**Robot vacuum and mop with self-emptying dock**

**Who it is for**
- Households with hard floors and short carpet that want them cleaned while nobody is home, and no contact with dust for weeks.
- We build it for an appliance brand that reviews its range every year. Owners must be able to change brushes, cloth and battery with one screwdriver.
- 100,000 sets a year.

**What it must do**
- Vacuum and mop in one run, also in dark rooms.
- Run 4.5 h at the quietest setting, and recharge within 5 h.
- Drive at 0.25 m/s or more.
- Reach at least 5,000 Pa at the fan.
- Carry at least 0.25 L of dust and 0.25 L of water.
- Sweep to within 15 mm of a room's corner.
- Return, charge and empty itself. The dock stores at least 2.5 L of dust, which stays shut in when the owner takes it away.
- Press on furniture with no more than 5 N before it stops, and never drive down a stair.

**Size and mass**
- Robot: at most 360 mm in any level direction and 110 mm high; soft bristles may stand out. It must turn round in a gap of 360 mm.
- Dock, lid shut: at most 310 mm wide, 200 mm deep and 370 mm high.
- Both together: at most 6.5 kg.

**Rules and connections**
- 230 V mains through a detachable two-pole IEC 60320 C17 cord.
- IEC 60335-1 and 60335-2-2. Any light it sends out must be safe to look into.

**Our works**
- We are a plastics moulder with hand assembly.
- Our presses take parts up to 400 mm across and 200 mm deep in the draw.

---

**A shape that reaches corners and still turns round**

The 360 mm gap settles the outline first. A flat-fronted robot reaches corners well, but its front corners have to turn in the gap. If the front lies as far ahead of the wheels as the sides lie beside the middle, it can be only 360/√2 = 255 mm wide. With a half-round rear that gives about 580 cm² of floor area. A circle of 325 mm gives 830 cm², and I need that for battery, bin and tank. I choose the circle and put the wheels at x ±107, 2 mm from its centre, so that it turns almost on the spot.

A circle leaves the corner to a side brush. With rim and bumper against both walls, the corner is 96 mm from the brush's shaft at (−98, −90). Three arms of 84 mm radius leave 12 mm.

Dark rooms rule out a camera that looks for features. I use a bought class 1 laser scanner under a fixed cap. It sets the height: the deck is at 78 mm and the cap at 97.

**Energy and drive**

The quietest setting draws 16 W, so 4.5 h needs 72 Wh. Four 21700 cells at 14.4 V and 5.2 Ah hold 75 Wh. Eight 18650 cells hold about the same, but lie some 74 mm wide against 43, and need a larger hole in the floor. At full suction the fan alone takes 45 W, so a run is then under 1.7 h.

The robot should weigh about 3.2 kg, and 3.5 kg loaded. If carpet drags with a fifth of that weight, 7 N, each 68 mm tyre needs 7 × 0.034 / 2 = 0.12 N m. The drive is rated at 0.15 N m and 85 rpm, which is 0.30 m/s. A 6,000 rpm brushed motor gets there through four spur stages of 64.5 to 1. The last stage has module 0.7, the others 0.5. At 0.15 N m its teeth carry 0.15/0.0126 = 12 N, or about 12 MPa at the root. The current limit caps a stall at 0.6 N m, four times that, or 48 MPa. Moist nylon yields at about that stress, so the limit must come down or the third gear get a stronger nylon. The pinions alternate between acetal and nylon along the train. The wheel runs in a sintered bush 6 mm in bore and 10 long; 15 N at the tyre is 0.25 MPa on average, and more at the inner edge, because the tyre's middle lies 1.3 mm beyond the bush.

Rigid wheels would hang whenever the caster or brush climbs something. Each gear case is therefore a swinging arm, pivoted 48 mm ahead of the axle, with 26 mm of drop. Its torsion spring has 10.25 turns of 1.6 mm wire, about 198 N mm per radian. Wound up by 115° it gives 397 N mm, or 8 N at the tyre, and still 6.6 N at full drop. On a flat floor the robot's weight holds the arms up on their stops, so the ride height is fixed.

**Keeping brush and cloth on the floor**

A brush fixed to the chassis would lose the floor whenever the robot pitches. Deck, gearbox, motor and guard float together on two trunnions 43 mm behind the roller, so the brush can rise 5 mm and sink nearly 2. Their weight does the pressing. A silicone boot on the moving deck presses its flared lip against the bin.

The 140 mm roller carries two rubber blades and four bristle rows. It turns at 1,400 rpm through 6.1 to 1. For 2 N of carpet drag at 20 mm radius it needs 0.04 N m; it has 0.05, which is 7 W from a 16 W motor. The side brush's gearmotor gives 0.03 N m, or 0.36 N at the tips.

The fan draws air through bin and pleated filter, and blows it out through foam on the left side. The bin holds about 106 × 92 × 34 mm less the filter's space, or 0.3 L. The tank under the rear is a half-moon of some 235 cm² and 13.4 mm depth, again about 0.3 L. A wick would go on wetting the floor while the robot stands, so a small pump feeds four outlets over the cloth, and a slit valve shuts the tank when it is off.

**Emptying without hands**

The robot's own fan is too weak to clear a packed bin through a long duct, so the dock gets an 800 W mains vacuum motor. The bag, 181 × 140 × 112 mm, holds 2.8 L and has a self-closing collar. It has no room at floor level: the hollow that receives the robot leaves only 96 mm of depth in the middle. It goes above, partly over the parked robot, with the blower beneath it. Dust climbs a riser about 26 mm square inside on the left.

If the blower pulls 20 kPa when blocked, some 0.03 m² of lid sees 600 N. That force pushes the lid onto its gasket, so one pair of magnets only has to hold it at the start. Flutes 6 mm deep stiffen the chamber's flat walls, and the lid's spigot props its rim.

The robot backs in between two rollers that clear its rim by 0.7 mm a side. This lines up the port and the charging pads, which push the dock's contact leaves back about 2 mm.

**Making it**

At this volume nearly all shells are injection moulded, in ABS where nothing asks for more. The chassis, 322 mm across, fits the press whole. The dock would be too deep a draw in one piece, so it splits at 126 mm into a base and a housing 191 mm deep. The shells round the mains parts are flame-retardant ABS, as are the riser and its cover, and the can round the blower's motor is flame-retardant PC-ABS. The wheels' gear cases and the turret are PC-ABS. Most rubber parts are pressed, and gaskets are die-cut from foam. Motors, fan, scanner, pump, battery, switches and power supply are bought.

The main board lies flat at the front with its sockets along the edges, and the battery's underneath. The leads to the wheels and the brush roller run free over their last stretch, because those units move. The water hoses are 4 mm outside and 2 mm in bore.

Sensors, switches, water parts and brush deck go into the chassis first, then wheel modules, fan, board and scanner. The top shell closes with eight screws from below, and the bumper follows. Battery, caster, roller, side brush and tank go in from underneath, where the owner can reach them. The dock's bottom goes on last, when all leads are plugged in.

**Check against the brief**

- Robot, limits 360 and 110 mm: met, 328 mm over the rear lips and 97 mm high; it turns within 330 mm, apart from the side brush's soft arms and bristles.
- Dock, limits 310, 200 and 370 mm: met, 277 mm over the guide rollers, 180 deep, 328 high.
- Mass: 5.9 kg by estimate, to be weighed.
- Run time: not shown. New cells give 75/16 = 4.7 h against 4.5, but the 16 W is an estimate, to be measured; above 16.6 W it needs larger cells. The margin is thin and goes as the cells age.
- Recharge: 5.2 Ah at 1.3 A is 4 h plus the taper; to be tested.
- Speed: met, 0.30 m/s against 0.25. Suction: met, 6,000 Pa against 5,000, by the fan's rating.
- Dust and water: met, about 0.3 L each, gross, against 0.25. Dust store: met, 2.8 L against 2.5, shut by its collar. That is some nine full bins; whether it lasts for weeks is to be tested.
- Corner: met at 12 mm against 15, on the right side only.
- Touch force: at the front the bumper's springs should let it trip at about 3 N; to be tested. At 0.30 m/s, though, 3.5 kg carry 0.16 J, and 5 N over the bumper's 3 mm take up only 0.015 J, so scanner and front sensor must slow it before it touches. Missed in reverse, where there is no bumper and the motors can push with up to 2 × 0.6/0.034 = 35 N, or until the tyres slip, and under a rail 78 to 97 mm high, which meets the turret instead. In reverse the controller lets it only creep, stops it as soon as its wheels slow and, except into its dock, keeps it to floor that it has just crossed; its push is to be tested, and the rear must get a touch strip with a switch. The turret's cap must be sprung and work a switch.
- Stairs: three sensors look down at the front; to be tested. Missed in reverse: nothing looks down at the rear, and the wheel-drop switches act only near the end of the drop. Two sensors must be added there, and tank and cloth must make room, with 0.25 L still in the tank.
- Dark rooms: met by the scanner. Vacuuming and mopping in one run: met on hard floors, missed where there is carpet too. The cloth must lift clear of short carpet by itself. Nothing is free above the tank and its depth is needed for water, so the body must grow taller, within the 13 mm left below 110.
- Returning, charging and emptying: to be tested.
- Service: met. The battery door has two screws, the side brush one; the roller's guard and the cloth come off by hand.
- Mains cord: met, the dock's C18 inlet takes it. Safety standards: to be tested. Light: the scanner is class 1; the infrared sensors and beacons are to be tested. The riser shares the base with mains parts, where plain polypropylene would feed a fire, so riser and cover are flame-retardant ABS; their weld is to be tested.
- Press limits, 400 and 200 mm: met, at most 323 across and 191 deep.
- 100,000 sets a year: the assembly time is still to be worked out.

Until the cloth can lift, the tank has to come off for carpet. Some trade-offs remain. The low caster and tank limit the sills it can cross. The dock's box overhangs its front feet by 27 mm. They sit on short legs under the guide arms' tips, and the legs also keep the rollers on. Under the body the feet would leave 61 mm of overhang, and the blower's weight alone would resist only about 10 N pressed down on the front edge. Under the tips it resists about 35 N; the rest is to be tested. With the dock's own 26 N that puts some 30 N on each arm, at the foot's front edge 17 mm beyond the step in its underside, or about 5 MPa there. Whether the magnets close the lid on 700 mm of gasket is also to be tested.

**Blind backwards, and a cloth that stays down**

The rear sensors and touch strip, the lifting cloth and the sprung turret cap have still to be worked out, and the model that follows has none of them. They hold up its release, and so do the choice between a lower current limit and a stronger third gear, and the push in reverse until it is tested.

design.py (build123d, millimetres) builds the pieces and their assembly, and ends with product, the parts list, where each made piece names the folder of its shop programs. Its other words: bodies: what moves as one, the first standing still; joins: how the copies of a body hold; joints: a tree, each at 0 in the pose drawn; stops: copies that meet at the end of a range; couples: gears, screws, belts and cables; rolls: how it runs on the floor; springs: their two ends; cables: drawn only; order: each copy with the way it comes from, and how far; show: about six seconds of the product at work; along: threaded on before the wire is fixed; bends: pressed aside as the other moves; limbs: a latch, tab or flap that bends as part of its piece; yearly: how many are made in a year; spec: the ratings, loads, sizes and flows of such a product; drives: what moves each axis; tools: tool points with their payload. Part 1 of 4:

FILE: design.py
"""Laser robot vacuum and mop, 325 x 97, with its self-empty dock."""

import functools
import math

from build123d import *


# Moulding practice
WALL = 2
THIN = 1.8
DRAFT = 0.6
SCREW = {"pilot": 2.3, "clear": 3.2, "boss": 6.2}  # thread-forming 2.9
SMALL = {"pilot": 1.7, "clear": 2.5, "boss": 4.6}  # thread-forming 2.2
FOAM = 3  # gaskets, squeezed by a third
INSERT_D, INSERT_BOSS = 4, 7.4  # M3 heat-set insert

# Robot body: the front is -y, the robot's left is +x
BODY_R, STRIP_R = 161.4, 162.5
UNDER_Z, FLOOR_Z, SEAM_Z, DECK_Z, TOP_Z, HEIGHT = 14, 16, 24, 75, 77.9, 97
SKIRT_Z = 19.5
SHOULDER_R = 160.3
BUMPER_END, SHELL_START = 7, 11
BUMPER_TRAVEL = 3
STRIP_Z, WINDOW_Z, WINDOW_TOP, WINDOW_END, WINDOW_T = 33.5, 40.5, 63.5, -38, 1.2
LIP_R, PANEL_FRONT_R, PANEL_R, PANEL_Z = 146, 142, 154, 75.7
FRONT_WALL_R = 150.5
TURRET_Y, CAP_R, CAP_Z, DISH_R, TURRET_POSTS = -37, 36, 88, 86, (270, 30, 150)
BUTTON_Y, BUTTON_L, BUTTON_W, KEY_X = -107, 44, 14, 11
BUTTON_ROOT = 12
VENT_Z, VENT_Y = (42, 48.5, 55, 61.5), (38, 68)
CONTACT_X, CONTACT_Z = 29.5, 72.5
PAD_R, PAD_SCREW_R, PAD_Z = 161, 151, 65.1  # the charging pads face outward, 0.6 proud of the shell
PAD_ANGLES = [90 - s * math.degrees(math.asin(CONTACT_X / PAD_R)) for s in (1, -1)]
RECEIVER_X = 50
SHELL_SCREWS = [(s * x, y) for x, y in ((48, -133), (82, -63), (143, -17), (75, 130)) for s in (1, -1)]
RETAINER_R, RETAINER_ANGLES = 157.3, [270 + s * a for a in (12.5, 43, 84) for s in (1, -1)]
CLIFF_R, CLIFF_ANGLES = 144.5, (270, 331.5, 208.5)
LABEL = (1, 59, -90, -27)
REAR_LIP_R, REAR_LIPS = 165, ((68, 84), (96, 112))  # on the chassis' rim above the tank; their angles
DOOR, DOOR_SCREWS = (-59, -3, -108, -23.8), [(-8, -89), (-8, -41)]

# Inside of the robot
BOARD_Z = 62
BOARD_POSTS = [(s * x, y) for x, y in ((58, -116), (66, -84)) for s in (1, -1)]
BOARD_OUTLINE = [(-98, -77, 2), (-98, -100, 2), (-72, -126, 2), (-40, -126, 2), (-30, -141, 2), (30, -141, 2), (40, -126, 2), (72, -126, 2), (98, -100, 2), (98, -77, 2)]
SOCKETS = {  # on the board's edge: x, y and the way that each faces
    "right wheel": (-80, -77, 90), "rear right": (-52, -77, 90), "roller": (-6, -77, 90), "scanner": (8, -77, 90), "rear left": (28, -77, 90), "fan": (52, -77, 90), "left wheel": (80, -77, 90),
    "left side": (98, -95.5, 0), "right side": (-98, -95.5, 180), "left bump": (78, -120, 315), "right bump": (-76, -122, 225), "side brush": (-85, -113, 225), "front": (21, -141, 270),
}
SCANNER_POSTS = [(s * 66, y) for y in (-42, -67) for s in (1, -1)]
TURRET_FEET = (90, 210, 330)
PANEL_CLIPS = [(s, x, y) for x, y in ((108, -84), (96, 112)) for s in (1, -1)]
BAY, BAY_TOP, DOOR_T = (-57.4, -13.4, -97.5, -23.4), 60.2, 2.2
LEAD_POCKET, BATTERY_SOCKET = (-54, -28, -106.3), (-41, -101.5)  # the pack's plug goes up into the underside of the main board
DOOR_TONGUES, TONGUE_W, TONGUE_L, TONGUE_TOP = (-97, -54.5), 10, 3.2, 17.9
SPRING_X, SPRING_Z, SPRING_SEATS = 24, 27.2, (-156, -135)
PEG, PEG_D, PEG_PLAY = (148.6, -4), 4, (2.4, 1.3)  # a push from the side moves the bumper so far across and back
BUMP_ANGLES, BUMP_R, STRIKER_R, BUMP_STOP_R = (299, 241), 146.1, 155.1, 153
EYE_ANGLES, EYE_Z = (270, 220), 47
BIN_X, BIN_Y, BIN_Z, FILTER_X = 55, (52, 148), (24.1, 60.2), 50.85
FAN, FAN_R, FAN_Z = (98, 78), 30.5, 38
FAN_SCREWS, DUCT_SCREWS = [(84, 112), (132.5, 71)], [(75, 100.5), (119.5, 78)]
NOZZLE_X, EXHAUST_X, EXHAUST = 129, 138, (36, 65.4, 34, 66)
PUMP, PUMP_SCREWS = (-98, 72), [(-111, 72), (-85, 72)]
VALVE, VALVE_SEAT, SPEAKER, FILLER = (-78, 108), -6.5, (-125, 57), (60, 95)
WATER_Y, WATER_HOLES = 48.5, [(-52, 1.8), (-12, 1.2), (12, 1.2), (52, 1.8)]
TANK_CLIP, TANK_CATCH, PANEL_CATCH = (104, 108), 33, 66

# Wheels; places in the side view are (y, z)
TRACK_X, TYRE_R, TYRE_W, HUB_R, TREADS = 107, 34, 16, 29, 24
AXLE = (2, TYRE_R)
WELL_X, WELL_STEP, WELL_Y = (95.7, 132.4), (119, 21), (-44, 37.5)
CASE_X, CASE_R, CASE_AXLE_R, CASE_DEEP = 116.5, 14, 15.9, 11.2
PIVOT, DROP, TRAIN_ANGLE = (-46, 29), 32, 152.5
STOP_Y, ROOF_Y, ROOF_Z, DROP_SWITCH = -18, -30, 69.5, (110, -60.4, 17)
MUDGUARD, MUDGUARD_ENDS = (35.8, 37.35), (112, -100)  # its radii about the axle; the angles at which it ends, about axle and pivot
CARRIER_SCREWS = [(138.6, 28), (137.8, -3), (91.5, -60)]
PINION, FINE, COARSE, HEAVY, SHIFT = 12, 0.5, 0.6, 0.7, 0.3  # teeth, modules and profile shift
WHEEL_TEETH, WHEEL_MODULES = (27, 32, 43, 36), (FINE, FINE, FINE, HEAVY)  # 64.5 to 1
CLUSTER_TEETH, IDLER_TEETH, DRIVE_TEETH = 40, 38, 22  # the roller's gears
PIN_Z, PIN_L, PIN_HOLE = 0.8, 12, 2.06  # gear pins, shut in between case and lid
GEAR_Z, GEAR_W, OUTPUT_W, GEAR_L = 2, 3.8, 4.9, 8.9
GATE_R, GATE_ROOM = {"cluster": 3.2, "wheel": 5, "drive": 4.2}, 0.4  # where the gears are gated, and the grooves that their stubs run in
CENTRES = [(PINION + z) * m / 2 for z, m in zip(WHEEL_TEETH, WHEEL_MODULES)]
MOTOR_D, MOTOR_SHAFT, MOTOR_SCREW = 27.7, 2.3, 8  # 365 and 385 size
AXLE_STEPS = [(8.5, 1.2), (6, 7.2), (5.96, 10.5), (5, 8.9)]  # head, wheel seat, journal, gear seat: diameter, length
PIVOT_BORE = 3.97  # drilled 5/32 inch for its grooved pin
COIL_R, COIL_WIRE, COIL_TURNS, COIL_PITCH, COIL_END = 5.2, 1.6, 10.25, 1.78, -1  # the wheel's torsion spring, round the pivot's boss
COIL_LEGS, COIL_PRELOAD = (19, 13.5), 115  # on the carrier and on the arm; degrees wound up, of which the drop gives back 32
COIL_START = COIL_END - COIL_TURNS * COIL_PITCH
TOE, TOE_Z = (94.8, 98.5, -65.5, -57), PIVOT[1] - COIL_R - COIL_WIRE / 2  # the carrier's ledge under the fixed leg
BUMPER_SPRING = (6, 0.4, SPRING_SEATS[1] - SPRING_SEATS[0])

# Caster, side brush, roller, mop
CASTER_Y, CASTER_WELL_R, CASTER_R, CASTER_TRAIL, CASTER_W = -115.8, 22.5, 9, 6, 22
CASTER_PIN = 3
STEM_D, STEM_L, STEM_Z, STEM_GROOVE = 4, 22, 19.8, (3.2, 19.5, 1.4)  # groove for the O-ring that keeps the caster in: diameter, place, width
BRUSH, BRUSH_R, BRUSH_HUB_R, BRUSH_ANGLES = (-98, -90), 84, 14, (197, 317, 77)
BRUSH_MOTOR, BRUSH_SCREWS = (-78, -103), [(-100, -71), (-80, -82)]
ROLLER, ROLLER_X, ROLLER_L, CORE_R = (3, 20), 6.5, 140, 11
BLADE_R, BRISTLE_R = 20, 20.5  # the blades just touch the floor as drawn, and the deck can sink 2 more
IDLE_X, ROLLER_TILT = 78.4, 6  # the roller swings out by its idle end
BLADE = (ROLLER_L / 2 - 0.3, 4.6)  # half length, sweep of the V
BLADE_ANGLES, ROW_ANGLES = (90, 270), (40, 140, 220, 320)
FOOT_W, FOOT_R, CORE_BORE = 3.6, 8.8, 15.4  # a blade's foot lies in a groove of the core
TUFTS, TUFT_PITCH, TUFT_D, TUFT_DEEP = 28, 5, 2.2, 2  # in each row
GUARD, OPENING = (-89, 91, -20, 39), (-67, 79, -12.5, 20.4)
LATCH_X, LATCH_POCKET_Z, LIP_SCREWS, LIP_SCREW_Z = (-71, 75), 24.9, [(x, 24.9) for x in (-61, -16, 28, 73)], 5
REAR_LATCH_X, GUARD_RIB = (-48, 54), (-61.5, 65.5)
FLOAT_PIVOT, FLOAT, SINK, FLOAT_X = (46, 28), 6.7, 2.5, 74  # degrees up and down from where the brush lies on the floor
DECK_X, CHAMBER_R, BOOT_END = (-70, 82), 21.5, BIN_Y[0] + 0.9
ROLLER_MOTOR, IDLER = (22, 56), (3, 38)
TANK_R, TANK_X, TANK_Y, TANK_Z = 156, 138, 42, (4, 19.1)

# Dock, about the middle of its foot
DOCK_AT, DOCKED = (36, 330), 175
DOCK_W, DOCK_D, DOCK_H, DOCK_CORNER, DOCK_BOW = 270, 180, 328, 34, 300
DOCK_SEAM, BASE_Z, BAND_Z, BAND_END, DOCK_DRAFT = 317, (1.5, 126), 62.2, 17, 0.55
HOLLOW_R, HOLLOW_Y, HORN_R = 200, -8, 22
FRONT_SLIDE, BEZEL_Y = (HOLLOW_Y - 11, HOLLOW_Y + 8), HOLLOW_Y - 4.6
ARM_TIP, ARM_R, GUIDE_Z = (127, -57), 8.5, 16  # the rollers stand proud of the tips, and run on the rim of the chassis
PORT, PORT_Z = (82, 33), 42
LIP_SQUEEZE, SPIGOT_Y = 1, -4
FINGER, LAMP_Z, BEZEL = (80, 9), 134, (22, 12.4, 8.5)
DOCK_VENTS = [29 + 4.9 * k for k in range(14)]
BLOWER, RISER_X, RISER_Y, RISER_TOP = (68, 35), (-112, -82), (30, 60), 296
BASE_T, HOUSING_T, CHAMBER_T, CUSHION = 2.4, 2.7, 2.6, 4
SPRUES, SPRUE_ROOM = {"base": (0, 50), "housing": (0, 35), "band": (0, HOLLOW_Y + 2.1)}, 0.6  # each stub has a pocket in the piece opposite, so that the seam shuts
DOCK_FLOOR, LAMP_Y = BASE_Z[1] + HOUSING_T, -85.5
CHAMBER_Z, FLANGE_Z, CHAMBER_LEFT, CHAMBER_BACK, BAG_X = 176, 305, -75, 78, -67.7
BAG_INLET, COLLAR, WIRE_HOLE, MAGNET = (45, RISER_TOP - 15), (46, 2.2), (-48, 46), (-100, -60)
HINGE, HINGE_X, LID_OPEN = (84.3, 320.5), (78, 30, -30, -78), 100
BOTTOM_SCREWS = [(s * x, y) for x, y in ((92, -2), (100, 72)) for s in (1, -1)]
HOUSING_SCREWS, RISER_SCREW = [(-112, -12), (112, -12), (-80, 74), (10, 18)], (-117, 37)
CHAMBER_SCREWS = [(-55, -62), (100, -58), (-55, 60), (5, 66)]
DOCK_BOARD, DOCK_BOARD_Z = (-72, 18, 28, 80), 112
DOCK_BOARD_SCREWS = [(x, y) for x in (-67.5, 13.5) for y in (32.5, 75.5)]
DOCK_SOCKETS = {"mains": (-63, 64), "blower": (-63, 48), "supply": (3, 75), "contacts": (13, 62), "switches": (-20, 73), "lamp": (-22, 33)}
INLET_X, INLET_Z = 62, 19
SUPPLY, SUPPLY_HOLES = (81, 35), [(x, y) for x in (-34.95, 34.95) for y in (-22.25, 22.25)]
CAN_Z, CAN_EAR_Z, CAN_SCREWS, CAN_OUTLET, CAN_FILTER = 59.5, 114, [(120, 35), (32, 62)], (40, 92), (76, 9)  # the filter's place and thickness
REAR_VENTS, BLOWER_LEAD_Z = [68 + 4.9 * k for k in range(11)], 86
FLUTES, FLUTE_W, FLUTE_DEEP, FLUTE_TOP = {270: (-42, -6, 30, 66), 90: (-28, 26), 180: (-50, -15)}, 8.4, 6, 300  # places in the chamber's flat walls, by the way that each faces
CORD_NOTCH = (72, 80, 22)
BEACON_PITCH, BRIDGE_Z = 6, 86


# Features

def join(*solids):
    add(list(solids))


def cut(*solids):
    add(list(solids), mode=Mode.SUBTRACT)


def keep(solid):
    add(solid, mode=Mode.INTERSECT)


def polar(r, angle, x=0, y=0):
    return x + r * math.cos(math.radians(angle)), y + r * math.sin(math.radians(angle))


def lean(height, draft=DRAFT):
    return abs(height) * math.tan(math.radians(draft))


def rounded(shape, corners):
    """Rounds the corners nearest to each (x, y, radius)."""
    for x, y, r in corners:
        shape = shape.fillet_2d(r, [shape.vertices().sort_by_distance((x, y, 0))[0]])
    return shape


def outline(points):
    """A polygon through (x, y) or (x, y, corner radius)."""
    return rounded(Face(Wire.make_polygon([p[:2] for p in points])), [p for p in points if len(p) > 2 and p[2]])


def rect(x0, x1, y0, y1, r=0):
    (x0, x1), (y0, y1) = sorted((x0, x1)), sorted((y0, y1))
    return outline([(x0, y0, r), (x1, y0, r), (x1, y1, r), (x0, y1, r)])


def disc(r, x=0, y=0):
    return Face(Wire.make_circle(r, Plane((x, y, 0))))


def hull(*circles):
    """The belt line round circles (x, y, r), given anticlockwise."""
    pairs = list(zip(circles, circles[1:] + circles[:1]))
    ways = [math.degrees(math.atan2(b[1] - a[1], b[0] - a[0]) - math.acos((a[2] - b[2]) / math.dist(a[:2], b[:2]))) for a, b in pairs]
    edges = []
    for (a, b), way, on in zip(pairs, ways, ways[1:] + ways[:1]):
        edges.append(Edge.make_line(polar(a[2], way, *a[:2]), polar(b[2], way, *b[:2])))
        edges.append(Edge.make_three_point_arc(*(polar(b[2], way + (on - way) % 360 * t, *b[:2]) for t in (0, 0.5, 1))))
    return Face(Wire(edges))


def arc(r, start, end, x=0, y=0):
    return Edge.make_three_point_arc(*(polar(r, a, x, y) for a in (start, (start + end) / 2, end)))


def band(*sides):
    """The face between two runs of edges that go the same way."""
    return Face(Wire.combine([*sides[0], *sides[1], *(Edge.make_line(sides[0][k] @ t, sides[1][k] @ t) for k, t in ((0, 0), (-1, 1)))])[0])


def oblong(length, width, x=0, y=0):
    return hull((x - (length - width) / 2, y, width / 2), (x + (length - width) / 2, y, width / 2))


def slab(sketch, z0, z1, draft=DRAFT):
    """Extrudes a sketch that has its true size at z0 and narrows by the draft toward z1."""
    solid = Solid.extrude(Pos(0, 0, z0) * sketch.faces()[0], (0, 0, z1 - z0))
    if not draft:
        return solid
    sides = [f for f in solid.faces() if abs(f.normal_at().Z) < 0.5]
    return solid.draft(sides, Plane((0, 0, z0), z_dir=(0, 0, z1 - z0)), draft)


def block(x0, x1, y0, y1, z0, z1, r=0, draft=DRAFT):
    return slab(rect(x0, x1, y0, y1, r), z0, z1, draft)


def box(x0, x1, y0, y1, z0, z1, r=0):
    return block(x0, x1, y0, y1, z0, z1, r, 0)


def post(x, y, d, z0, z1):
    """A drafted round post, d across at z0."""
    return Solid.make_cone(d / 2, d / 2 - lean(z1 - z0), abs(z1 - z0), Plane((x, y, z0), z_dir=(0, 0, z1 - z0)))


def boss(x, y, d, z0, z1):
    """A drafted round post, d across at its tip z1."""
    return post(x, y, d + 2 * lean(z1 - z0), z0, z1)


def rod(a, b, d):
    return Solid.make_cylinder(d / 2, math.dist(a, b), Plane(a, z_dir=Vector(b) - Vector(a)))


def pin(x, y, d, z0, z1):
    return rod((x, y, min(z0, z1)), (x, y, max(z0, z1)), d)


def turned(profile, x=0, y=0):
    """Revolves a profile of (radius, z) about the upright through x, y."""
    return Pos(x, y) * Rot(0, 0, 90) * Solid.revolve(Plane.XZ * outline(profile), 360, Axis.Z)


def seat(x, y, d, z0, z1, land=2.9):
    """A bore that grips on a straight land at z0 and opens by the draft toward z1, which leads the part in."""
    step = z0 + math.copysign(land, z1 - z0)
    return turned([(0, z0), (d / 2, z0), (d / 2, step), (d / 2 + lean(z1 - step), z1), (0, z1)], x, y)


def pilot(x, y, mouth_z, floor):
    """A deep, drafted hole for a 2.2 thread-forming screw."""
    return post(x, y, SMALL["pilot"] + 0.05, mouth_z, floor)


def insert_hole(x, y, top, floor):
    """Straight for the insert, and cored on down with draft."""
    return pin(x, y, INSERT_D - 0.05, top - 4.5, top + 1) + post(x, y, INSERT_D - 0.05, top - 4.5, floor)


def along_x(sketch, x0, x1, draft=0):
    """A slab along x from a sketch in (y, z)."""
    return Plane.YZ * slab(sketch, x0, x1, draft)


def along_y(sketch, y0, y1, draft=0):
    """A slab along y from a sketch in (x, z)."""
    return Plane.XZ * slab(sketch, -y0, -y1, draft)


def radial(angle, r=0, z=0):
    """A place on the rim whose y points outward."""
    return Location((*polar(r, angle), z), (0, 0, angle - 90))


def involute(teeth, module, shift):
    """A 20 degree spur gear with a tooth on +x, thinned for the backlash of moulded teeth."""
    pitch, alpha = teeth * module / 2, math.radians(20)
    base, root, tip = pitch * math.cos(alpha), pitch - (1.25 - shift) * module, pitch + (1 + shift) * module
    inv = lambda a: math.tan(a) - a
    half = lambda r: math.degrees((math.pi / 2 + 2 * shift * math.tan(alpha) - 0.09) / teeth + inv(alpha) - inv(math.acos(min(base / r, 1))))
    start, edges = max(base, root), []
    for k in range(teeth):
        at = 360 * k / teeth
        for s in (-1, 1):
            edges.append(Edge.make_three_point_arc(*(polar(r, at + s * half(r)) for r in (start, (start + tip) / 2, tip))))
            if start > root:
                edges.append(Edge.make_line(polar(root, at + s * half(start)), polar(start, at + s * half(start))))
        edges.append(Edge.make_line(polar(tip, at - half(tip)), polar(tip, at + half(tip))))
        edges.append(Edge.make_line(polar(root, at + half(start)), polar(root, at + 360 / teeth - half(start))))
    return Face(Wire.combine(edges)[0])


def switch_pegs(place):
    return [place * pin(x, 0, 1.94, -0.5, 3) for x in (-3.25, 3.25)]


BUMP_SWITCHES = [radial(a, BUMP_R, SEAM_Z) for a in BUMP_ANGLES]
DROP_SWITCHES = [Pos(s * DROP_SWITCH[0], *DROP_SWITCH[1:]) for s in (1, -1)]
BIN_SWITCH = Location((-BIN_X - 5.9, 68, 25), (0, 0, -90))


# Chassis

def tank_recess(grow=0):
    return block(-TANK_X - 0.6 - grow, TANK_X + 0.6 + grow, TANK_Y - 0.5 - grow, 200, UNDER_Z - 1, 21 + grow, draft=DRAFT)


@functools.cache
def chassis_skin():
    with BuildPart() as skin:
        join(turned([(0, UNDER_Z), (150, UNDER_Z), (BODY_R - 0.1, SKIRT_Z), (BODY_R, SEAM_Z), (0, SEAM_Z)]))
        keep(block(-200, 200, SHELL_START, 200, SEAM_Z, UNDER_Z))
        join(turned([(0, UNDER_Z), (138, UNDER_Z), (142.6, 18.6), (143, 22), (FRONT_WALL_R, 22), (FRONT_WALL_R, SEAM_Z), (0, SEAM_Z)]))
        join(*[box(s * 144, s * 155.2, -8.5, SHELL_START + 1, 22, SEAM_Z) for s in (1, -1)])  # ledges for the bumper's pegs
        cut(tank_recess())
    return skin.part


def latch_pocket(x, grow=0):
    return slab(rounded(rect(x - 9.5 - grow, x + 9.5 + grow, -36 - grow, -26.5), [(x + s * 12, -38, 8 + grow) for s in (1, -1)]), UNDER_Z, LATCH_POCKET_Z + grow)


def spring_window(side):
    """A bumper spring goes in through the front wall, whose lintel keeps it in its trough."""
    return block(side * SPRING_X - 4.8, side * SPRING_X + 4.8, -160, -144.6, 21.9, SPRING_Z + 3.6)


def peg_window(side):
    """Lets the bumper go back or aside."""
    x, y, r, (aside, back) = side * PEG[0], PEG[1], PEG_D / 2, PEG_PLAY
    return slab(hull((x, y, r), (x + aside, y + back, r), (x, y + BUMPER_TRAVEL, r), (x - aside, y + back, r)), 21.9, 25, 0)


def lead_pocket(grow=0):
    x0, x1, y0 = LEAD_POCKET
    return block(x0 - grow, x1 + grow, y0 - grow, BAY[2] + 3, 15 if grow else 18, BAY_TOP + grow, r=2)


def make_chassis():
    front, back = WELL_Y
    with BuildPart() as room:
        join(turned([(0, FLOOR_Z), (149.5, FLOOR_Z), (159.2, 20.8), (159.3, 25), (0, 25)]))
        keep(block(-200, 200, SHELL_START + WALL, 200, 25, UNDER_Z))
        join(turned([(0, FLOOR_Z), (137.2, FLOOR_Z), (140.6, 19.4), (141, 25), (0, 25)]))
        cut(tank_recess(WALL))
    with BuildPart() as wall:  # behind the bumper
        join(turned([(FRONT_WALL_R - 2.2, SEAM_Z), (FRONT_WALL_R, SEAM_Z), (FRONT_WALL_R - 0.4, 58), (FRONT_WALL_R - 1.8, 58)]))
        keep(block(-200, 200, -200, -28, SEAM_Z, 60))
        cut(*[spring_window(s) for s in (1, -1)])
        cut(*[radial(a) * block(-9, 9, 140, 160, 60, SEAM_Z) for a in BUMP_ANGLES], *[radial(a) * block(-8, 8, 140, 160, 60, EYE_Z) for a in EYE_ANGLES])
    with BuildPart() as rim_parts:  # what stands in the sloping rim
        join(*[boss(x, y, 9.4, UNDER_Z, BOARD_Z) for x, y in SHELL_SCREWS], post(*BRUSH, 35, UNDER_Z, 19))
        join(*[block(s * (WELL_X[0] - WALL), s * WELL_X[0], front, back + 3, 15, SEAM_Z) for s in (1, -1)])
        join(*[block(s * WELL_X[1], s * (WELL_X[1] + WALL), front, back + 3, 15, SEAM_Z) for s in (1, -1)])
        join(*[boss(s * x, y, SCREW["boss"], 15, SEAM_Z) for x, y in CARRIER_SCREWS for s in (1, -1)])
        join(*[block(s * (WELL_X[1] + 1), s * (x - 2), y - 2.2, y + 2.2, 15, SEAM_Z) for x, y in CARRIER_SCREWS[:2] for s in (1, -1)])
        join(*[block(s * SPRING_X - 5.2, s * SPRING_X + 5.2, -144, SPRING_SEATS[1] + WALL, 15, 32) - block(s * SPRING_X - 3.5, s * SPRING_X + 3.5, -150, SPRING_SEATS[1], 32, 15) for s in (1, -1)])
        join(turned([(0, UNDER_Z), (CASTER_WELL_R + 1.7, UNDER_Z), (CASTER_WELL_R + 1.5, 18.8), (16, 27), (0, 27)], 0, CASTER_Y), boss(0, CASTER_Y, 8, 26, 39))
        join(*[Pos(0, CASTER_Y) * radial(a) * (block(-0.8, 0.8, 3, 16, 26, 39) & along_x(outline([(3, 26), (15.5, 26), (15.5, 27), (3, 38)]), -1, 1)) for a in (45, 135, 225, 315)])
        keep(chassis_skin() + pin(0, 0, 320, 23, 70))
    with BuildPart() as bay:
        join(block(BAY[0] - THIN, BAY[1] + THIN, BAY[2] - THIN, BAY[3] + 1.4, 15, BAY_TOP + 1.6, r=2), lead_pocket(1.6), block(DOOR[0] - WALL, DOOR[1] + WALL, DOOR[2] - WALL, BAY[3], 15, 20.2))
        join(*[boss(x, y, SCREW["boss"] + 1.6, 19, 28) for x, y in DOOR_SCREWS])
    with BuildPart() as chassis:
        add(chassis_skin())
        cut(room.part)
        join(wall.part, rim_parts.part, bay.part, *[latch_pocket(x, THIN) for x in LATCH_X])
        join(*[slab(band([arc(BODY_R - 1.5, *ends)], [arc(REAR_LIP_R, *ends)]), 21.2, 23, 0) for ends in REAR_LIPS])
        cut(block(DOOR[0] - 0.2, DOOR[1] + 0.2, DOOR[2] - 0.2, BAY[3], UNDER_Z, 18.2) - post(0, CASTER_Y, 2 * CASTER_WELL_R + 3.4, 13, 19), block(*BAY, 18, BAY_TOP, r=2), lead_pocket())
        cut(*[block(DOOR[0] - WALL - 1, DOOR[0] + 0.2, y - TONGUE_W / 2 - 0.4, y + TONGUE_W / 2 + 0.4, 21, FLOOR_Z, draft=0.6) for y in DOOR_TONGUES])
        cliffs = [radial(a, CLIFF_R) for a in CLIFF_ANGLES]
        join(*[at * block(-14.4, 14.4, -5.3, 5.3, 23, z, r=3) for at in cliffs for z in (15.5, 30)])

        # Posts, seats and guides
        join(*[boss(x, y, INSERT_BOSS, 15, BOARD_Z) for x, y in BOARD_POSTS + SCANNER_POSTS], *[boss(x, y, SCREW["boss"], 15, 27) for x, y in BRUSH_SCREWS])
        join(block(-4, 4, -103.3, -100.7, 26.5, BOARD_Z))  # bears the board under the button
        join(*[at * box(-6, 6, -1.4, 1.4, -2, 0) for at in DROP_SWITCHES], *[block(s * 96.2, s * 98.2, TOE[2] + 0.5, TOE[3] - 0.5, 15, TOE_Z - WALL) for s in (1, -1)], BIN_SWITCH * box(-6, 6, -1.4, 1.4, -2.5, 0))
        join(*[peg for at in (*BUMP_SWITCHES, *DROP_SWITCHES, BIN_SWITCH) for peg in switch_pegs(at)])
        join(*[block(s * (FLOAT_X - 1.5), s * (FLOAT_X + 1.5), 41.6, 52, 22, 30.2) for s in (1, -1)], *[boss(s * FLOAT_X, 53, SMALL["boss"], 22, 30.2) for s in (1, -1)])
        cut(*[along_x(outline([(43.7, 31), (43.85, 26, 1.5), (48.15, 26, 1.5), (48.3, 31)]), s * (FLOAT_X - 3), s * (FLOAT_X + 3)) for s in (1, -1)])
        join(*[box(s * 40 - 1, s * 40 + 1, 54, 150, 22, BIN_Z[0] - 0.1) for s in (1, -1)], block(-BIN_X - 2, -BIN_X + 0.25, 80, 144, 22, 44), block(BIN_X - 0.25, BIN_X + 2, 133, 144, 22, 44))
        join(block(BIN_X + 1.85, BIN_X + 3.5, 66.2, 125.8, 22, 29))  # sill behind the duct's gasket
        join(*[boss(x, y, SCREW["boss"], 22, FAN_Z) for x, y in FAN_SCREWS], *[boss(x, y, SMALL["boss"], 22, 29) for x, y in DUCT_SCREWS + PUMP_SCREWS])
        join(post(*SPEAKER, 27.6, 22, 28) - post(*SPEAKER, 24, 28, 23), *[block(s * (TANK_CLIP[0] + 0.1), s * (TANK_CLIP[0] + 2.1), TANK_CLIP[1] - 5, TANK_CLIP[1] + 5, 22, TANK_CATCH) for s in (1, -1)])
        join(*[post(x, WATER_Y, 3.8, 21.5, 18.5) for x, d in WATER_HOLES])  # nipples that drip into the tank's tubes

        join(*[block(-2, 88, y - 0.7, y + 0.7, 15, 23) for y in (-52, -76)], *[block(x - 0.7, x + 0.7, -112, -28, 15, 23) for x in (16, 52)])  # floor ribs

        # Wells, openings and holes
        cut(turned([(0, 13), (CASTER_WELL_R, 13), (CASTER_WELL_R - 0.25, 18.1), (15.2, 25.2), (0, 25.2)], 0, CASTER_Y), pin(0, CASTER_Y, STEM_D + 0.15, 20, 40))
        cut(*[slab(outline([(s * WELL_X[0], front, 2), (s * WELL_X[1], front, 2), (s * WELL_X[1], WELL_STEP[1], 4), (s * WELL_STEP[0], WELL_STEP[1]), (s * WELL_STEP[0], back), (s * WELL_X[0], back)]), 13, FLOOR_Z + 0.5, 0) for s in (1, -1)])
        cut(box(GUARD[0] - 0.6, GUARD[1] + 0.6, BAY[3] + 1.4, GUARD[3] + 0.4, 13, FLOOR_Z + 0.5), *[latch_pocket(x) for x in LATCH_X], *[box(x - 9.5, x + 9.5, -27, -20, 13, FLOOR_Z + 0.5) for x in LATCH_X])
        cut(*[at * block(-13.1, 13.1, -3.9, 3.9, 60, 15, r=2.4) for at in cliffs], post(*BRUSH, 31.2, 13, 17), pin(*BRUSH, 10.3, 16, 20))
        cut(box(*LABEL, 13, UNDER_Z + 0.3, r=5), turned([(0, 13), (38, 13), (37, UNDER_Z), (30, UNDER_Z + 0.5), (0, UNDER_Z + 0.5)], *BRUSH))
        cut(*[post(x, y, 7, 13, BOARD_Z - WALL) for x, y in SHELL_SCREWS], *[pin(x, y, SCREW["clear"], 55, 63) for x, y in SHELL_SCREWS])
        cut(*[insert_hole(x, y, BOARD_Z, 17.5) for x, y in BOARD_POSTS + SCANNER_POSTS])
        cut(*[pin(s * x, y, SCREW["pilot"], 15.7, 25) for x, y in CARRIER_SCREWS for s in (1, -1)], *[pin(x, y, SCREW["pilot"], 17, 26.6) for x, y in DOOR_SCREWS])
        cut(*[pin(x, y, SCREW["pilot"], 16, 28) for x, y in BRUSH_SCREWS], *[pin(x, y, SCREW["pilot"], 23, 39) for x, y in FAN_SCREWS])
        cut(*[pin(x, y, SMALL["pilot"], 23, 31) for x, y in DUCT_SCREWS + PUMP_SCREWS + [(FLOAT_X, 53), (-FLOAT_X, 53)]])
        cut(*[pin(x, WATER_Y, d, 18, 24) for x, d in WATER_HOLES], pin(*VALVE, 8.1, 20, 24), Pos(*BATTERY_SOCKET) * box(-7.5, 7.5, -4.2, 3.4, 58, 62))
        cut(*[box(s * (TANK_CLIP[0] - 2.8), s * (TANK_CLIP[0] + 0.1), TANK_CLIP[1] - 4.3, TANK_CLIP[1] + 4.3, 20, 23.5) for s in (1, -1)])
        cut(*[way(s) for way in (peg_window, spring_window) for s in (1, -1)])
    return chassis.part


def make_battery_door():
    with BuildPart() as door:
        join(block(*DOOR, 18.2, UNDER_Z))
        cut(block(DOOR[0] + 1.4, DOOR[1] - 1.4, DOOR[2] + 1.4, DOOR[3] + 1, 18.2, UNDER_Z + DOOR_T))
        join(*[box(DOOR[0] - TONGUE_L, DOOR[0] + 1, y - TONGUE_W / 2, y + TONGUE_W / 2, FLOOR_Z, TONGUE_TOP) for y in DOOR_TONGUES])  # hook over the chassis floor
        join(*[boss(x, y, 8.8, 15, 18.2) for x, y in DOOR_SCREWS])
        cut(post(0, CASTER_Y, 2 * CASTER_WELL_R + 4, 13, 19), *[pin(x, y, 6, 13, 16.6) for x, y in DOOR_SCREWS], *[pin(x, y, SCREW["clear"], 13, 19) for x, y in DOOR_SCREWS])
    return door.part


# Top

def rim_r(z):
    """The outer radius of the robot's side at a height."""
    return BODY_R + (SHOULDER_R - BODY_R) * (z - SEAM_Z) / (DECK_Z - SEAM_Z)


@functools.cache
def shell_skin():
    with BuildPart() as skin:
        join(turned([(0, SEAM_Z), (BODY_R, SEAM_Z), (SHOULDER_R, DECK_Z), (159.6, 76.4), (156.5, TOP_Z), (PANEL_R + 0.4, TOP_Z), (PANEL_R + 0.3, DECK_Z), (0, DECK_Z)]))
        keep(block(-200, 200, SHELL_START, 200, SEAM_Z, 80))
    return skin.part


def shell_vents(side):
    return [along_x(oblong(VENT_Y[1] - VENT_Y[0], 3.4, sum(VENT_Y) / 2, z), side * 175, side * 138, DRAFT) for z in VENT_Z]


def shell_windows():
    """For the charging contacts and the docking receivers."""
    return [along_y(sketch, 175, 149 if k else 152.5) for s in (1, -1) for k, sketch in enumerate((rect(s * CONTACT_X - 8.8, s * CONTACT_X + 8.8, 64.9, 73.2), disc(2.55, s * RECEIVER_X, 68)))]


def make_top_shell():
    with BuildPart() as shell:
        add(shell_skin())
        cut(turned([(0, 23), (BODY_R - 2.1, 23), (158.15, 73), (157.8, 74.6), (156.4, 75.2), (155.8, 73), (0, 73)]))
        join(pin(0, 0, 300, DECK_Z - WALL, DECK_Z), turned([(138.6, 74), (140.6, 74), (140.6, PANEL_Z), (138.6, PANEL_Z)]))
        join(*[box(s * 88 - 1, s * 88 + 1, -90, 90, 74, PANEL_Z) for s in (1, -1)], box(-80, 80, 70, 72, 74, PANEL_Z))
        cut(box(-76.5, 76.5, TURRET_Y - 87, TURRET_Y + 81, 70, 80, r=20))
        join(*[boss(x, y, SCREW["boss"], 74, BOARD_Z) for x, y in SHELL_SCREWS], *[boss(*polar(PAD_SCREW_R, a), SMALL["boss"], 74, PAD_Z + CONTACT_T) for a in PAD_ANGLES])
        cut(*[pin(x, y, SCREW["pilot"], 61, 73.6) for x, y in SHELL_SCREWS], *[pin(*polar(PAD_SCREW_R, a), SMALL["pilot"], 65, 73.4) for a in PAD_ANGLES])
        join(*[block(s * (x + 0.1), s * (x + 2), y - 5, y + 5, 74, PANEL_CATCH) for s, x, y in PANEL_CLIPS])
        cut(*[box(s * (x - 2.8), s * (x + 0.1), y - 4.3, y + 4.3, 72, 77) for s, x, y in PANEL_CLIPS])
        cut(block(-BIN_X - 0.8, BIN_X + 0.8, 140, 170, 23, 62.4), block(-10, 10, 150, 170, 60, 66.2))  # mouth of the bin bay
        cut(*shell_vents(1), *shell_vents(-1), *shell_windows())
    return shell.part


def clip(side, x, y, root, catch, tip, ramp=0):
    """A snap leg 8 wide whose outer face lies at x, with a barb of 0.9 at the height catch; with a ramp it lets go at a pull."""
    points = ((x - 1.6, root), (x, root), (x - 0.1, catch - 0.3 * ramp), (x + 0.9, catch + 0.7 * ramp), (x - 0.3, tip), (x - 1.4, tip))
    return along_y(outline([(side * u, z) for u, z in points]), y - 4, y + 4) & block(-200, 200, y - 4, y + 4, root, tip)


def make_top_panel():
    dish = [(DISH_R, 0), (50, -2.2), (46.5, -2.2), (44.5, -0.6), (38.2, -0.6)]
    with BuildPart() as panel:
        join(pin(0, 0, 2 * PANEL_FRONT_R, PANEL_Z, TOP_Z), pin(0, 0, 2 * PANEL_R, PANEL_Z, TOP_Z) & box(-200, 200, SHELL_START + 0.6, 200, 70, 80))
        cut(pin(0, TURRET_Y, 2 * DISH_R, 70, 80))
        join(turned([(r, TOP_Z + dz) for r, dz in dish] + [(r, PANEL_Z + dz) for r, dz in dish[::-1]], 0, TURRET_Y))
        cut(slab(oblong(BUTTON_L + 0.9, BUTTON_W + 0.9, 0, BUTTON_Y), 70, 80, 0))
        join(*[post(s * 18, BUTTON_Y - BUTTON_ROOT - 2.2, 3, 76.5, 73.4) for s in (1, -1)], *[clip(s, x, y, PANEL_Z + 0.3, PANEL_CATCH - 0.1, PANEL_CATCH - 3) for s, x, y in PANEL_CLIPS])
    return panel.part


def make_button():
    with BuildPart() as button:
        join(slab(oblong(BUTTON_L, BUTTON_W), 72, 78.3))
        fillet(button.edges().group_by(Axis.Z)[-1], 1)
        join(box(-20.5, 20.5, -BUTTON_ROOT - 4.4, -BUTTON_ROOT - 0.2, 72, 73.4, r=1.5), *[box(s * 10, s * 13, -BUTTON_ROOT - 1, -6, 72, 73.1) for s in (1, -1)])  # bar and springy arms
        cut(slab(oblong(BUTTON_L - 2.8, BUTTON_W - 2.8), 72, 76.8))
        join(*[post(s * KEY_X, 0, 2.6, 77, 69.2) for s in (1, -1)])
    return button.part


def make_turret_ring():
    with BuildPart() as ring:
        join(turned([(36.1, 68), (37.9, 68), (37.8, 77.2), (31.6, 77.2), (31.6, 75.6), (36, 75.6)]))
        join(*[radial(a) * block(-2.3, 2.3, 31.7, 34.05, 77, HEIGHT - THIN) for a in TURRET_POSTS], *[radial(a) * box(-4, 4, 36.5, 46, 68, 70) for a in TURRET_FEET])
        cut(*[pin(*polar(42.5, a), 2.8, 67, 71) for a in TURRET_FEET])
    return ring.part


def make_turret_cap():
    with BuildPart() as cap:
        join(post(0, 0, 2 * CAP_R, CAP_Z, HEIGHT))
        fillet(cap.edges().group_by(Axis.Z)[-1], 1.6)
        join(pin(0, 0, 2 * (CAP_R - 1.7), CAP_Z - 1.6, CAP_Z))  # the lintel of the scanner's windows
        cut(post(0, 0, 2 * (CAP_R - 3.1), CAP_Z - 1.6, HEIGHT - THIN), *[radial(a) * box(-2.4, 2.4, 30, 34.4, CAP_Z - 2, CAP_Z) + radial(a) * block(-2.4, 2.4, 30, 34.2, CAP_Z, HEIGHT - THIN) for a in TURRET_POSTS])
    return cap.part


# Bumper

def bumper_recess(depth=WINDOW_T, out=STRIP_R + 0.5):
    """The seat of window and strip, with edges that slope for the slide."""
    return turned([(rim_r(STRIP_Z) - depth, STRIP_Z + 0.3), (rim_r(STRIP_Z), STRIP_Z), (out, STRIP_Z - 0.4), (out, WINDOW_TOP + 0.4), (rim_r(WINDOW_TOP), WINDOW_TOP), (rim_r(WINDOW_TOP) - depth, WINDOW_TOP - 0.3)])


def bumper_front(out=STRIP_R + 0.5):
    """All that is formed from the front: the recess, its shallow end panels and the sensors' apertures."""
    with BuildPart() as front:
        join(bumper_recess(WINDOW_T, out) & box(-300, 300, -300, WINDOW_END, 0, 100))
        join(bumper_recess(0.3, out) & along_x(outline([(WINDOW_END - 1, 30), (WINDOW_END + 6, 30), (WINDOW_END + 17, 36, 3), (WINDOW_END + 17, 61, 3), (WINDOW_END + 6, 67), (WINDOW_END - 1, 67)]), -300, 300))
        for x, y in (polar(159, a) for a in EYE_ANGLES):
            join(along_y(rect(x - 6, x + 6, EYE_Z, EYE_Z + 9, 2), y - 14, y + 11, DRAFT))
    return front.part


def make_bumper():
    with BuildPart() as bumper:
        join(turned([(BODY_R - 2.5, SEAM_Z), (BODY_R, SEAM_Z), (SHOULDER_R, DECK_Z), (159.6, 76.3), (157, 77.3), (LIP_R, 77.8), (LIP_R, 75.3), (SHOULDER_R - 2.5, 75.3)]))
        keep(block(-200, 200, -200, BUMPER_END, SEAM_Z, 80))
        join(*[post(*polar(RETAINER_R, a), SMALL["boss"], 33, SEAM_Z) for a in RETAINER_ANGLES])
        for x in (SPRING_X, -SPRING_X):  # seats and pips for the springs
            join(along_y(rect(x - 3.2, x + 3.2, SEAM_Z, SPRING_Z + 3.2), SPRING_SEATS[0] - 2.2, SPRING_SEATS[0]), along_y(disc(2.4, x, SPRING_Z), SPRING_SEATS[0], SPRING_SEATS[0] + 2.4, 15))
        cut(bumper_front(), *[pin(*polar(RETAINER_R, a), SMALL["pilot"], 23, 31.8) for a in RETAINER_ANGLES])
    return bumper.part


def make_bumper_window():
    low, high = WINDOW_Z + 0.1, WINDOW_TOP - 0.35
    with BuildPart() as window:
        join(turned([(rim_r(low) - WINDOW_T, low), (rim_r(low) + 0.3, low), (rim_r(high) + 0.3, high), (rim_r(high) - WINDOW_T, high)]))
        keep(block(-200, 200, -200, WINDOW_END - 0.1, low, 70))
    return window.part


def make_bumper_strip():
    low = STRIP_Z + 0.35
    with BuildPart() as strip:
        join(turned([(rim_r(low) - WINDOW_T, low), (STRIP_R, low, 0.8), (STRIP_R - 0.15, WINDOW_Z, 0.8), (rim_r(WINDOW_Z) - WINDOW_T, WINDOW_Z)]))
        keep(block(-200, 200, -200, WINDOW_END - 0.1, low, 70))
    return strip.part

def make_bumper_retainer():
    holes = [polar(RETAINER_R, a) for a in RETAINER_ANGLES]
    with BuildPart() as retainer:
        join(turned([(LIP_R + 0.3, SKIRT_Z), (160.2, SKIRT_Z), (BODY_R - 0.1, 20.7), (BODY_R, SEAM_Z), (159.2, SEAM_Z), (159.1, 21.7), (LIP_R + 0.3, 21.7)]))
        keep(block(-200, 200, -200, BUMPER_END, SEAM_Z, SKIRT_Z))
        join(*[boss(x, y, 7, 21, SEAM_Z) for x, y in holes])
        cut(*[radial(a) * slab(outline([(-24, 140), (-18, 153.6, 5), (18, 153.6, 5), (24, 140)]), 19, 22, 0) for a in CLIFF_ANGLES], pin(*BRUSH, 36, 19, 22))
        cut(*[boss(x, y, 4.5, 19, 21.5) for x, y in holes], *[pin(x, y, SMALL["clear"], 19, 25) for x, y in holes])
        # Guide pegs, strikers, and stops that take a knock past the switches
        join(*[pin(s * PEG[0], PEG[1], PEG_D, 21, 24.5) for s in (1, -1)])
        join(*[radial(a) * rib for a in BUMP_ANGLES for rib in (block(11, 20, STRIKER_R, STRIKER_R + THIN, 21, 30), block(-12.5, -10.5, BUMP_STOP_R, 157, 21, 28))])
    return retainer.part


# Wheel modules: cases are drawn in the side view, with z running outward from the motor's face

def train(distance, across=0):
    """A place on the wheel's gear train, measured from the axle toward the motor."""
    return polar(across, TRAIN_ANGLE - 90, *polar(distance, TRAIN_ANGLE, *AXLE))


WHEEL_SHAFTS = [train(sum(CENTRES[k:])) for k in range(5)]  # motor, three pins, axle
CASE_SCREWS = [train(37, 11.3), train(37, -11.3), train(0, CASE_AXLE_R + 1.6)]
MOTOR_HOLES = [train(sum(CENTRES), s * MOTOR_SCREW) for s in (1, -1)]


def handed(part, side):
    if side < 0:
        mirror(part.part, Plane.XY, mode=Mode.REPLACE)


def case_outline(inset=0):
    return hull((*AXLE, CASE_AXLE_R - inset), (*WHEEL_SHAFTS[0], CASE_R - inset))


def pin_hole(y, z):
    return pin(y, z, PIN_HOLE, PIN_Z, PIN_Z + PIN_L + 0.1)


def pin_cap(y, z):
    return post(y, z, 5, CASE_DEEP + 1, CASE_DEEP + THIN + 1.1)


def gate_groove(at, gear, face):
    z0, z1 = face - GATE_ROOM, face + GATE_ROOM
    return pin(*at, 2 * (GATE_R[gear] + 1), z0, z1) - pin(*at, 2 * (GATE_R[gear] - 1), z0, z1)


ARM_L = math.dist(PIVOT, AXLE)
ARM_ANGLE = math.degrees(math.atan2(AXLE[1] - PIVOT[1], AXLE[0] - PIVOT[0]))


def mudguard():
    """Runs down the front of the tyre, between it and the motor, and on round the pivot to shut the well. Its lower end works the drop switch at full drop."""
    return band(*[[arc(r, MUDGUARD_ENDS[0], 180 + ARM_ANGLE, *AXLE), arc(ARM_L - r, ARM_ANGLE, MUDGUARD_ENDS[1], *PIVOT)] for r in MUDGUARD])


def make_wheel_case(side):
    web = hull((*PIVOT, 4.8), (-24, 39, 4), (-44, 48, 4)) + band(*[[arc(r, 40, MUDGUARD_ENDS[1] + 6, *PIVOT)] for r in (3, ARM_L - sum(MUDGUARD) / 2)])
    apron = band(*[[arc(ARM_L - r, 20, MUDGUARD_ENDS[1], *PIVOT)] for r in MUDGUARD])
    heel = outline([(WELL_Y[0], 13.5, 1), (WELL_Y[0] + 4, 13.5, 1), (WELL_Y[0] + 16, 27), (WELL_Y[0], PIVOT[1])]).rotate(Axis((*PIVOT, 0), (0, 0, 1)), DROP)  # meets the well's edge at full drop
    with BuildPart() as case:
        join(slab(case_outline(), 2.6, CASE_DEEP), slab(case_outline(), 2.6, 0, 0), slab(web, 2.6, 0, 0), slab(heel, 2.6, 0, 0), box(STOP_Y - 5, STOP_Y + 5, 52, ROOF_Z, 0, 2.6))
        join(block(PIVOT[0] - 1, PIVOT[0] + 1, PIVOT[1] + 2.5, 44, 2.6, 9), slab(apron, 2.6, CASE_DEEP + 1), slab(mudguard(), 2.6, TRACK_X - TYRE_W / 2 - CASE_X))
        join(block(PIVOT[0] + COIL_R + COIL_WIRE / 2 - 0.04, -34, PIVOT[1] + COIL_LEGS[1] - 2.5, PIVOT[1] + COIL_LEGS[1] - 0.5, 2.6, -4))  # bears the spring's leg
        cut(slab(case_outline(1.65), CASE_DEEP, THIN))
        join(*[boss(y, z, SMALL["boss"] + 0.4, 1, CASE_DEEP) for y, z in CASE_SCREWS[:2]], boss(*CASE_SCREWS[2], 5.4, 0, CASE_DEEP))
        join(post(*PIVOT, 8, 2.6, WELL_X[0] + 0.4 - CASE_X), post(*PIVOT, 8, 2.6, WELL_X[1] - 0.4 - CASE_X), post(*AXLE, 13.6, 0.5, -8.2))
        cut(pin(*PIVOT, PIVOT_BORE, -25, 20), seat(*AXLE, 9.92, THIN, -10), pin(*WHEEL_SHAFTS[0], 10.1, -1, 3), *[pin_hole(*p) for p in WHEEL_SHAFTS[1:4]])
        cut(*[pin(y, z, 2.8, -1, 3) for y, z in MOTOR_HOLES], *[pilot(y, z, CASE_DEEP, THIN) for y, z in CASE_SCREWS], *[gate_groove(p, "cluster", THIN) for p in WHEEL_SHAFTS[1:4:2]])
        handed(case, side)
    return case.part


def make_wheel_lid(side):
    with BuildPart() as lid:
        join(slab(case_outline(), CASE_DEEP, CASE_DEEP + THIN, 0), pin(*CASE_SCREWS[2], 5.4, CASE_DEEP, CASE_DEEP + THIN), *[pin_cap(*p) for p in WHEEL_SHAFTS[1:4]])
        cut(*[pin(y, z, SMALL["clear"], 10, 14) for y, z in CASE_SCREWS], *[pin_hole(*p) for p in WHEEL_SHAFTS[1:4]])
        cut(gate_groove(WHEEL_SHAFTS[2], "cluster", CASE_DEEP), gate_groove(AXLE, "wheel", CASE_DEEP))
        handed(lid, side)
    return lid.part


def carrier_skin(side):
    return block(side * (WELL_X[0] - WALL), side * (WELL_X[1] + WALL), PIVOT[0] - 4.5, WELL_Y[1] + WALL, SEAM_Z, ROOF_Z + THIN)


def make_wheel_carrier(side):
    cheek = outline([(-60, 33.5), (-13.4, 33.5), (-13, 80), (-60, 80)])
    with BuildPart() as carrier:
        join(carrier_skin(side))
        cut(block(side * WELL_X[0], side * WELL_X[1], -70, WELL_Y[1], SEAM_Z, ROOF_Z))
        cut(along_x(cheek, side * 90, side * 96.6), box(side * 90, side * (WELL_X[1] - lean(ROOF_Z - SEAM_Z)), -70, ROOF_Y, ROOF_Z - 0.01, 80))  # the motor swings here
        x0, x1, y0, y1 = TOE
        join(box(side * x0, side * x1, y0, y1, TOE_Z - WALL, TOE_Z), box(side * x0, side * (x0 + 1.2), y0, y1, TOE_Z, SEAM_Z), box(side * (x0 - 2), side * (x0 + 1.2), y0, y1, SEAM_Z, SEAM_Z + WALL))
        for x, y in CARRIER_SCREWS:
            roots = [(WELL_X[1] + 1, y + 7, 0.8), (WELL_X[1] + 1, y - 7, 0.8)] if x > TRACK_X else [(WELL_X[0] - 1, PIVOT[0] - 6, 0.9), (WELL_X[0] - 1, PIVOT[0] + 20, 0.8), (x - 1, PIVOT[0], 2.4)]
            join(slab(hull(*[(side * u, v, r) for u, v, r in [(x, y, 3.4), *roots]][::side]), SEAM_Z, SEAM_Z + WALL, 0))
        join(along_x(outline([(PIVOT[0] - 10.5, SEAM_Z + 1), (PIVOT[0] - 4, SEAM_Z + 1), (PIVOT[0] - 4, 33), (PIVOT[0] - 10.4, SEAM_Z + 2.5)]), side * (WELL_X[0] - THIN), side * (WELL_X[0] - 0.3)))
        cut(*[pin(side * x, y, SCREW["clear"], 20, 30) for x, y in CARRIER_SCREWS], rod((side * 90, *PIVOT), (side * 140, *PIVOT), 4.2))
    return carrier.part


def make_pinion():
    with BuildPart() as gear:
        extrude(involute(PINION, FINE, SHIFT), GEAR_W + 0.2, dir=(0, 0, 1))
        cut(pin(0, 0, MOTOR_SHAFT - 0.06, 0, 5))
    return gear.part


def make_cluster_gear(teeth, module):
    """A fine wheel with the next stage's pinion, of that module, on it."""
    with BuildPart() as gear:
        extrude(involute(teeth, FINE, -SHIFT), GEAR_W, dir=(0, 0, 1))
        extrude(Pos(0, 0, GEAR_W) * involute(PINION, module, SHIFT), GEAR_L - GEAR_W, dir=(0, 0, 1))
        cut(pin(0, 0, 2.12, 0, GEAR_L))
    return gear.part


def make_wheel_gear(stage):
    return make_cluster_gear(WHEEL_TEETH[stage], WHEEL_MODULES[stage + 1])


def make_roller_cluster_gear():
    return make_cluster_gear(CLUSTER_TEETH, COARSE)


def make_output_gear():
    with BuildPart() as gear:
        extrude(Pos(0, 0, GEAR_L - OUTPUT_W) * involute(WHEEL_TEETH[3], HEAVY, -SHIFT), OUTPUT_W, dir=(0, 0, 1))
        join(post(0, 0, 8.4, GEAR_L - OUTPUT_W, 0))
        cut(seat(0, 0, AXLE_STEPS[3][0] - 0.08, GEAR_L, 0))
    return gear.part


def make_wheel_axle():
    with BuildPart() as axle:
        z = 0
        for d, length in AXLE_STEPS:
            join(pin(0, 0, d, z, z + length))
            z += length
        chamfer(axle.edges().group_by(Axis.Z)[-1], 0.4)
    return axle.part


def make_wheel_hub():
    """Drawn about the tyre's middle, z outward; the ring round the bush's boss keeps hair out."""
    edge = TYRE_W / 2
    with BuildPart() as hub:
        join(turned([(0, -edge + 1.8), (5, -edge + 1.8), (6, -edge), (HUB_R - 0.1, -edge), (HUB_R, 0), (HUB_R - 0.1, edge), (HUB_R - 1.8, edge), (HUB_R - 2, -edge + WALL),
                     (9.4, -edge + WALL), (9.2, edge - 1), (7.7, edge - 1), (7.5, -edge + 3.4), (5.2, -edge + 3.4), (5.1, 1), (0, 1)]))
        cut(seat(0, 0, AXLE_STEPS[1][0] - 0.08, -edge + 1.8, 1), turned([(0, -edge + 1.8), (3.25, -edge + 1.8), (2.85, -edge + 2.5), (0, -edge + 2.5)]))
        join(*[radial(60 * k) * block(-0.7, 0.7, 8.5, HUB_R - 1, -edge + 1, 3) for k in range(6)])
    return hub.part


def make_tyre():
    edge = TYRE_W / 2
    with BuildPart() as tyre:
        join(turned([(HUB_R - 0.1, -edge), (TYRE_R, -edge, 1), (TYRE_R, edge, 1), (HUB_R - 0.1, edge), (HUB_R, 0)]))
        cut(*[radial(360 * (k + (s > 0) / 2 + 0.25) / TREADS) * box(-1.5, 1.5, TYRE_R - 1.8, TYRE_R + 1, 0, s * 10) for k in range(TREADS) for s in (1, -1)])
    return tyre.part


# Caster, about its swivel

def caster_pin_hole():
    return rod((-30, CASTER_TRAIL, CASTER_R), (30, CASTER_TRAIL, CASTER_R), CASTER_PIN - 0.05)


def caster_pocket(grow=0):
    r, half = CASTER_R + 0.9 + grow, CASTER_W / 2 + 0.5 + grow
    arch = disc(r, CASTER_TRAIL, CASTER_R) + outline([(CASTER_TRAIL - r, CASTER_R), (CASTER_TRAIL - r - 0.1, 0), (CASTER_TRAIL + r + 0.1, 0), (CASTER_TRAIL + r, CASTER_R)])
    return along_x(arch, -20, 20) & block(-half, half, -30, 30, 4, 30)


def caster_bowl():
    return turned([(0, 5), (13, 5.2, 12), (20.8, 11.5, 6), (21, 17), (0, 17)])


def make_caster_fork():
    with BuildPart() as fork:
        join(caster_bowl())
        cut(turned([(0, 6.7), (12.4, 6.9, 10), (19.1, 12.3, 4.5), (19.4, 17), (0, 17)]))
        join(caster_pocket(1.6) & (caster_bowl() + pin(0, 0, 41, 16, 30)), post(0, 0, 7.6, 14.5, 25.1))
        cut(caster_pocket(), caster_pin_hole(), pin(0, 0, STEM_D - 0.03, STEM_Z, 26))
    return fork.part


def make_caster_roller():
    with BuildPart() as roller:
        half, bore = CASTER_W / 2, CASTER_PIN / 2 + 0.1
        with BuildSketch(Plane.XZ):
            with BuildLine():
                ThreePointArc((CASTER_R - 1.8, -half), (CASTER_R, 0), (CASTER_R - 1.8, half))
                Polyline((CASTER_R - 1.8, half), (5.6, half), (5.4, 1), (3.5, 1), (3.3, half), (bore + lean(half), half), (bore, 0), (bore + lean(half), -half), (3.3, -half), (3.5, -1), (5.4, -1), (5.6, -half), (CASTER_R - 1.8, -half))
            make_face()
        revolve(axis=Axis.Z)
    return roller.part


def make_caster_stem():
    d, at, width = STEM_GROOVE
    with BuildPart() as stem:
        join(pin(0, 0, STEM_D, 0, STEM_L))
        chamfer(stem.edges().filter_by(GeomType.CIRCLE), 0.3)
        cut(pin(0, 0, 6, at, at + width) - pin(0, 0, d, 0, 30))
    return stem.part


# Side brush, about its shaft

ARM_LINE = [(0, 12.1), (20, 12.1), (30, 10.2), (42, 4.6), (47, 3.2)]  # the middle of an arm: radius, height
TUFT_LINE = [(41, 5.1), (47, 3.2), (60, 1.9), (72, 1.5), (BRUSH_R, 0.45)]


def swept(line, below, above):
    return turned([(r, z - below) for r, z in line] + [(r, z + above) for r, z in line[::-1]])


def make_brush_hub():
    with BuildPart() as hub:
        join(turned([(1.4, 11.6), (2.8, 11.6), (2.9, 9.2), (9, 9.2), (BRUSH_HUB_R - 0.1, 11.5, 2), (BRUSH_HUB_R, 16.3), (12.5, 16.3), (12.3, 12.2), (9.6, 10.8), (4.8, 10.8), (4.7, 16.3), (1.4, 16.3)]))
        cut(box(-2.05, 2.05, -2.05, 2.05, 13.6, 17), *[radial(90 + 120 * k) * block(-2.7, 2.7, 8, 16, 17, 10.8) for k in range(3)])
    return hub.part


def make_brush_tuft():
    with BuildPart() as tuft:
        join(swept(TUFT_LINE, 0.7, 0.7) & slab(outline([(-1.4, 41.5), (1.4, 41.5), (1.6, 47), (-1.6, 47)]), 0, 10, 0))
        join(turned([(46.9, 2.4), (60, 0.9), (72, 0.2), (BRUSH_R, 0.1), (BRUSH_R, 0.8), (76, 2.7), (60, 3), (46.9, 4.1)]) & slab(outline([(-1.8, 47), (1.8, 47), (5.6, 90), (-5.6, 90)]), 0, 10, 0))
        cut(*[slab(outline([(k * 0.55, 62), (k * 1.1 + 0.2, 90), (k * 1.1 - 0.2, 90)]), 0, 10, 0) for k in (-3, -1, 1, 3)])
    return tuft.part


def brush_tufts():
    return [radial(90 + 120 * k) * make_brush_tuft() for k in range(3)]


def make_brush_arms():
    with BuildPart() as arms:
        join(pin(0, 0, 18, 0, 20), *[radial(90 + 120 * k) * box(-2.5, 2.5, 5, 46.8, 0, 20) for k in range(3)])
        keep(swept(ARM_LINE, 1.3, 1.3))
        join(*[radial(90 + 120 * k) * box(-2.9, 2.9, 39.5, 46.8, 0, 20) & swept(ARM_LINE, 1.9, 1.9) for k in range(3)])  # sleeves round the bristles
        cut(pin(0, 0, 9.3, 0, 20), *brush_tufts())
    return arms.part


# Roller deck, which floats

def chamber(grow=0):
    y, z = ROLLER
    r = CHAMBER_R + grow
    arch = (disc(r, y, z) & rect(-50, 50, z, 60)) + outline([(y - r, z), (y - r - 0.05, FLOOR_Z), (y + r + 0.05, FLOOR_Z), (y + r, z)])
    return along_x(arch, -100, 100) & block(DECK_X[0] + THIN - grow, DECK_X[1] - THIN + grow, -50, 50, FLOOR_Z, 60)


def deck_arm(side):
    return block(side * (FLOAT_X - 5.2), side * (FLOAT_X - 2), 15, FLOAT_PIVOT[0] + 3.5, FLOOR_Z, 32) if side > 0 else block(DECK_X[0], DECK_X[0] + 3.2, 15, FLOAT_PIVOT[0] + 3.5, FLOOR_Z, 32)
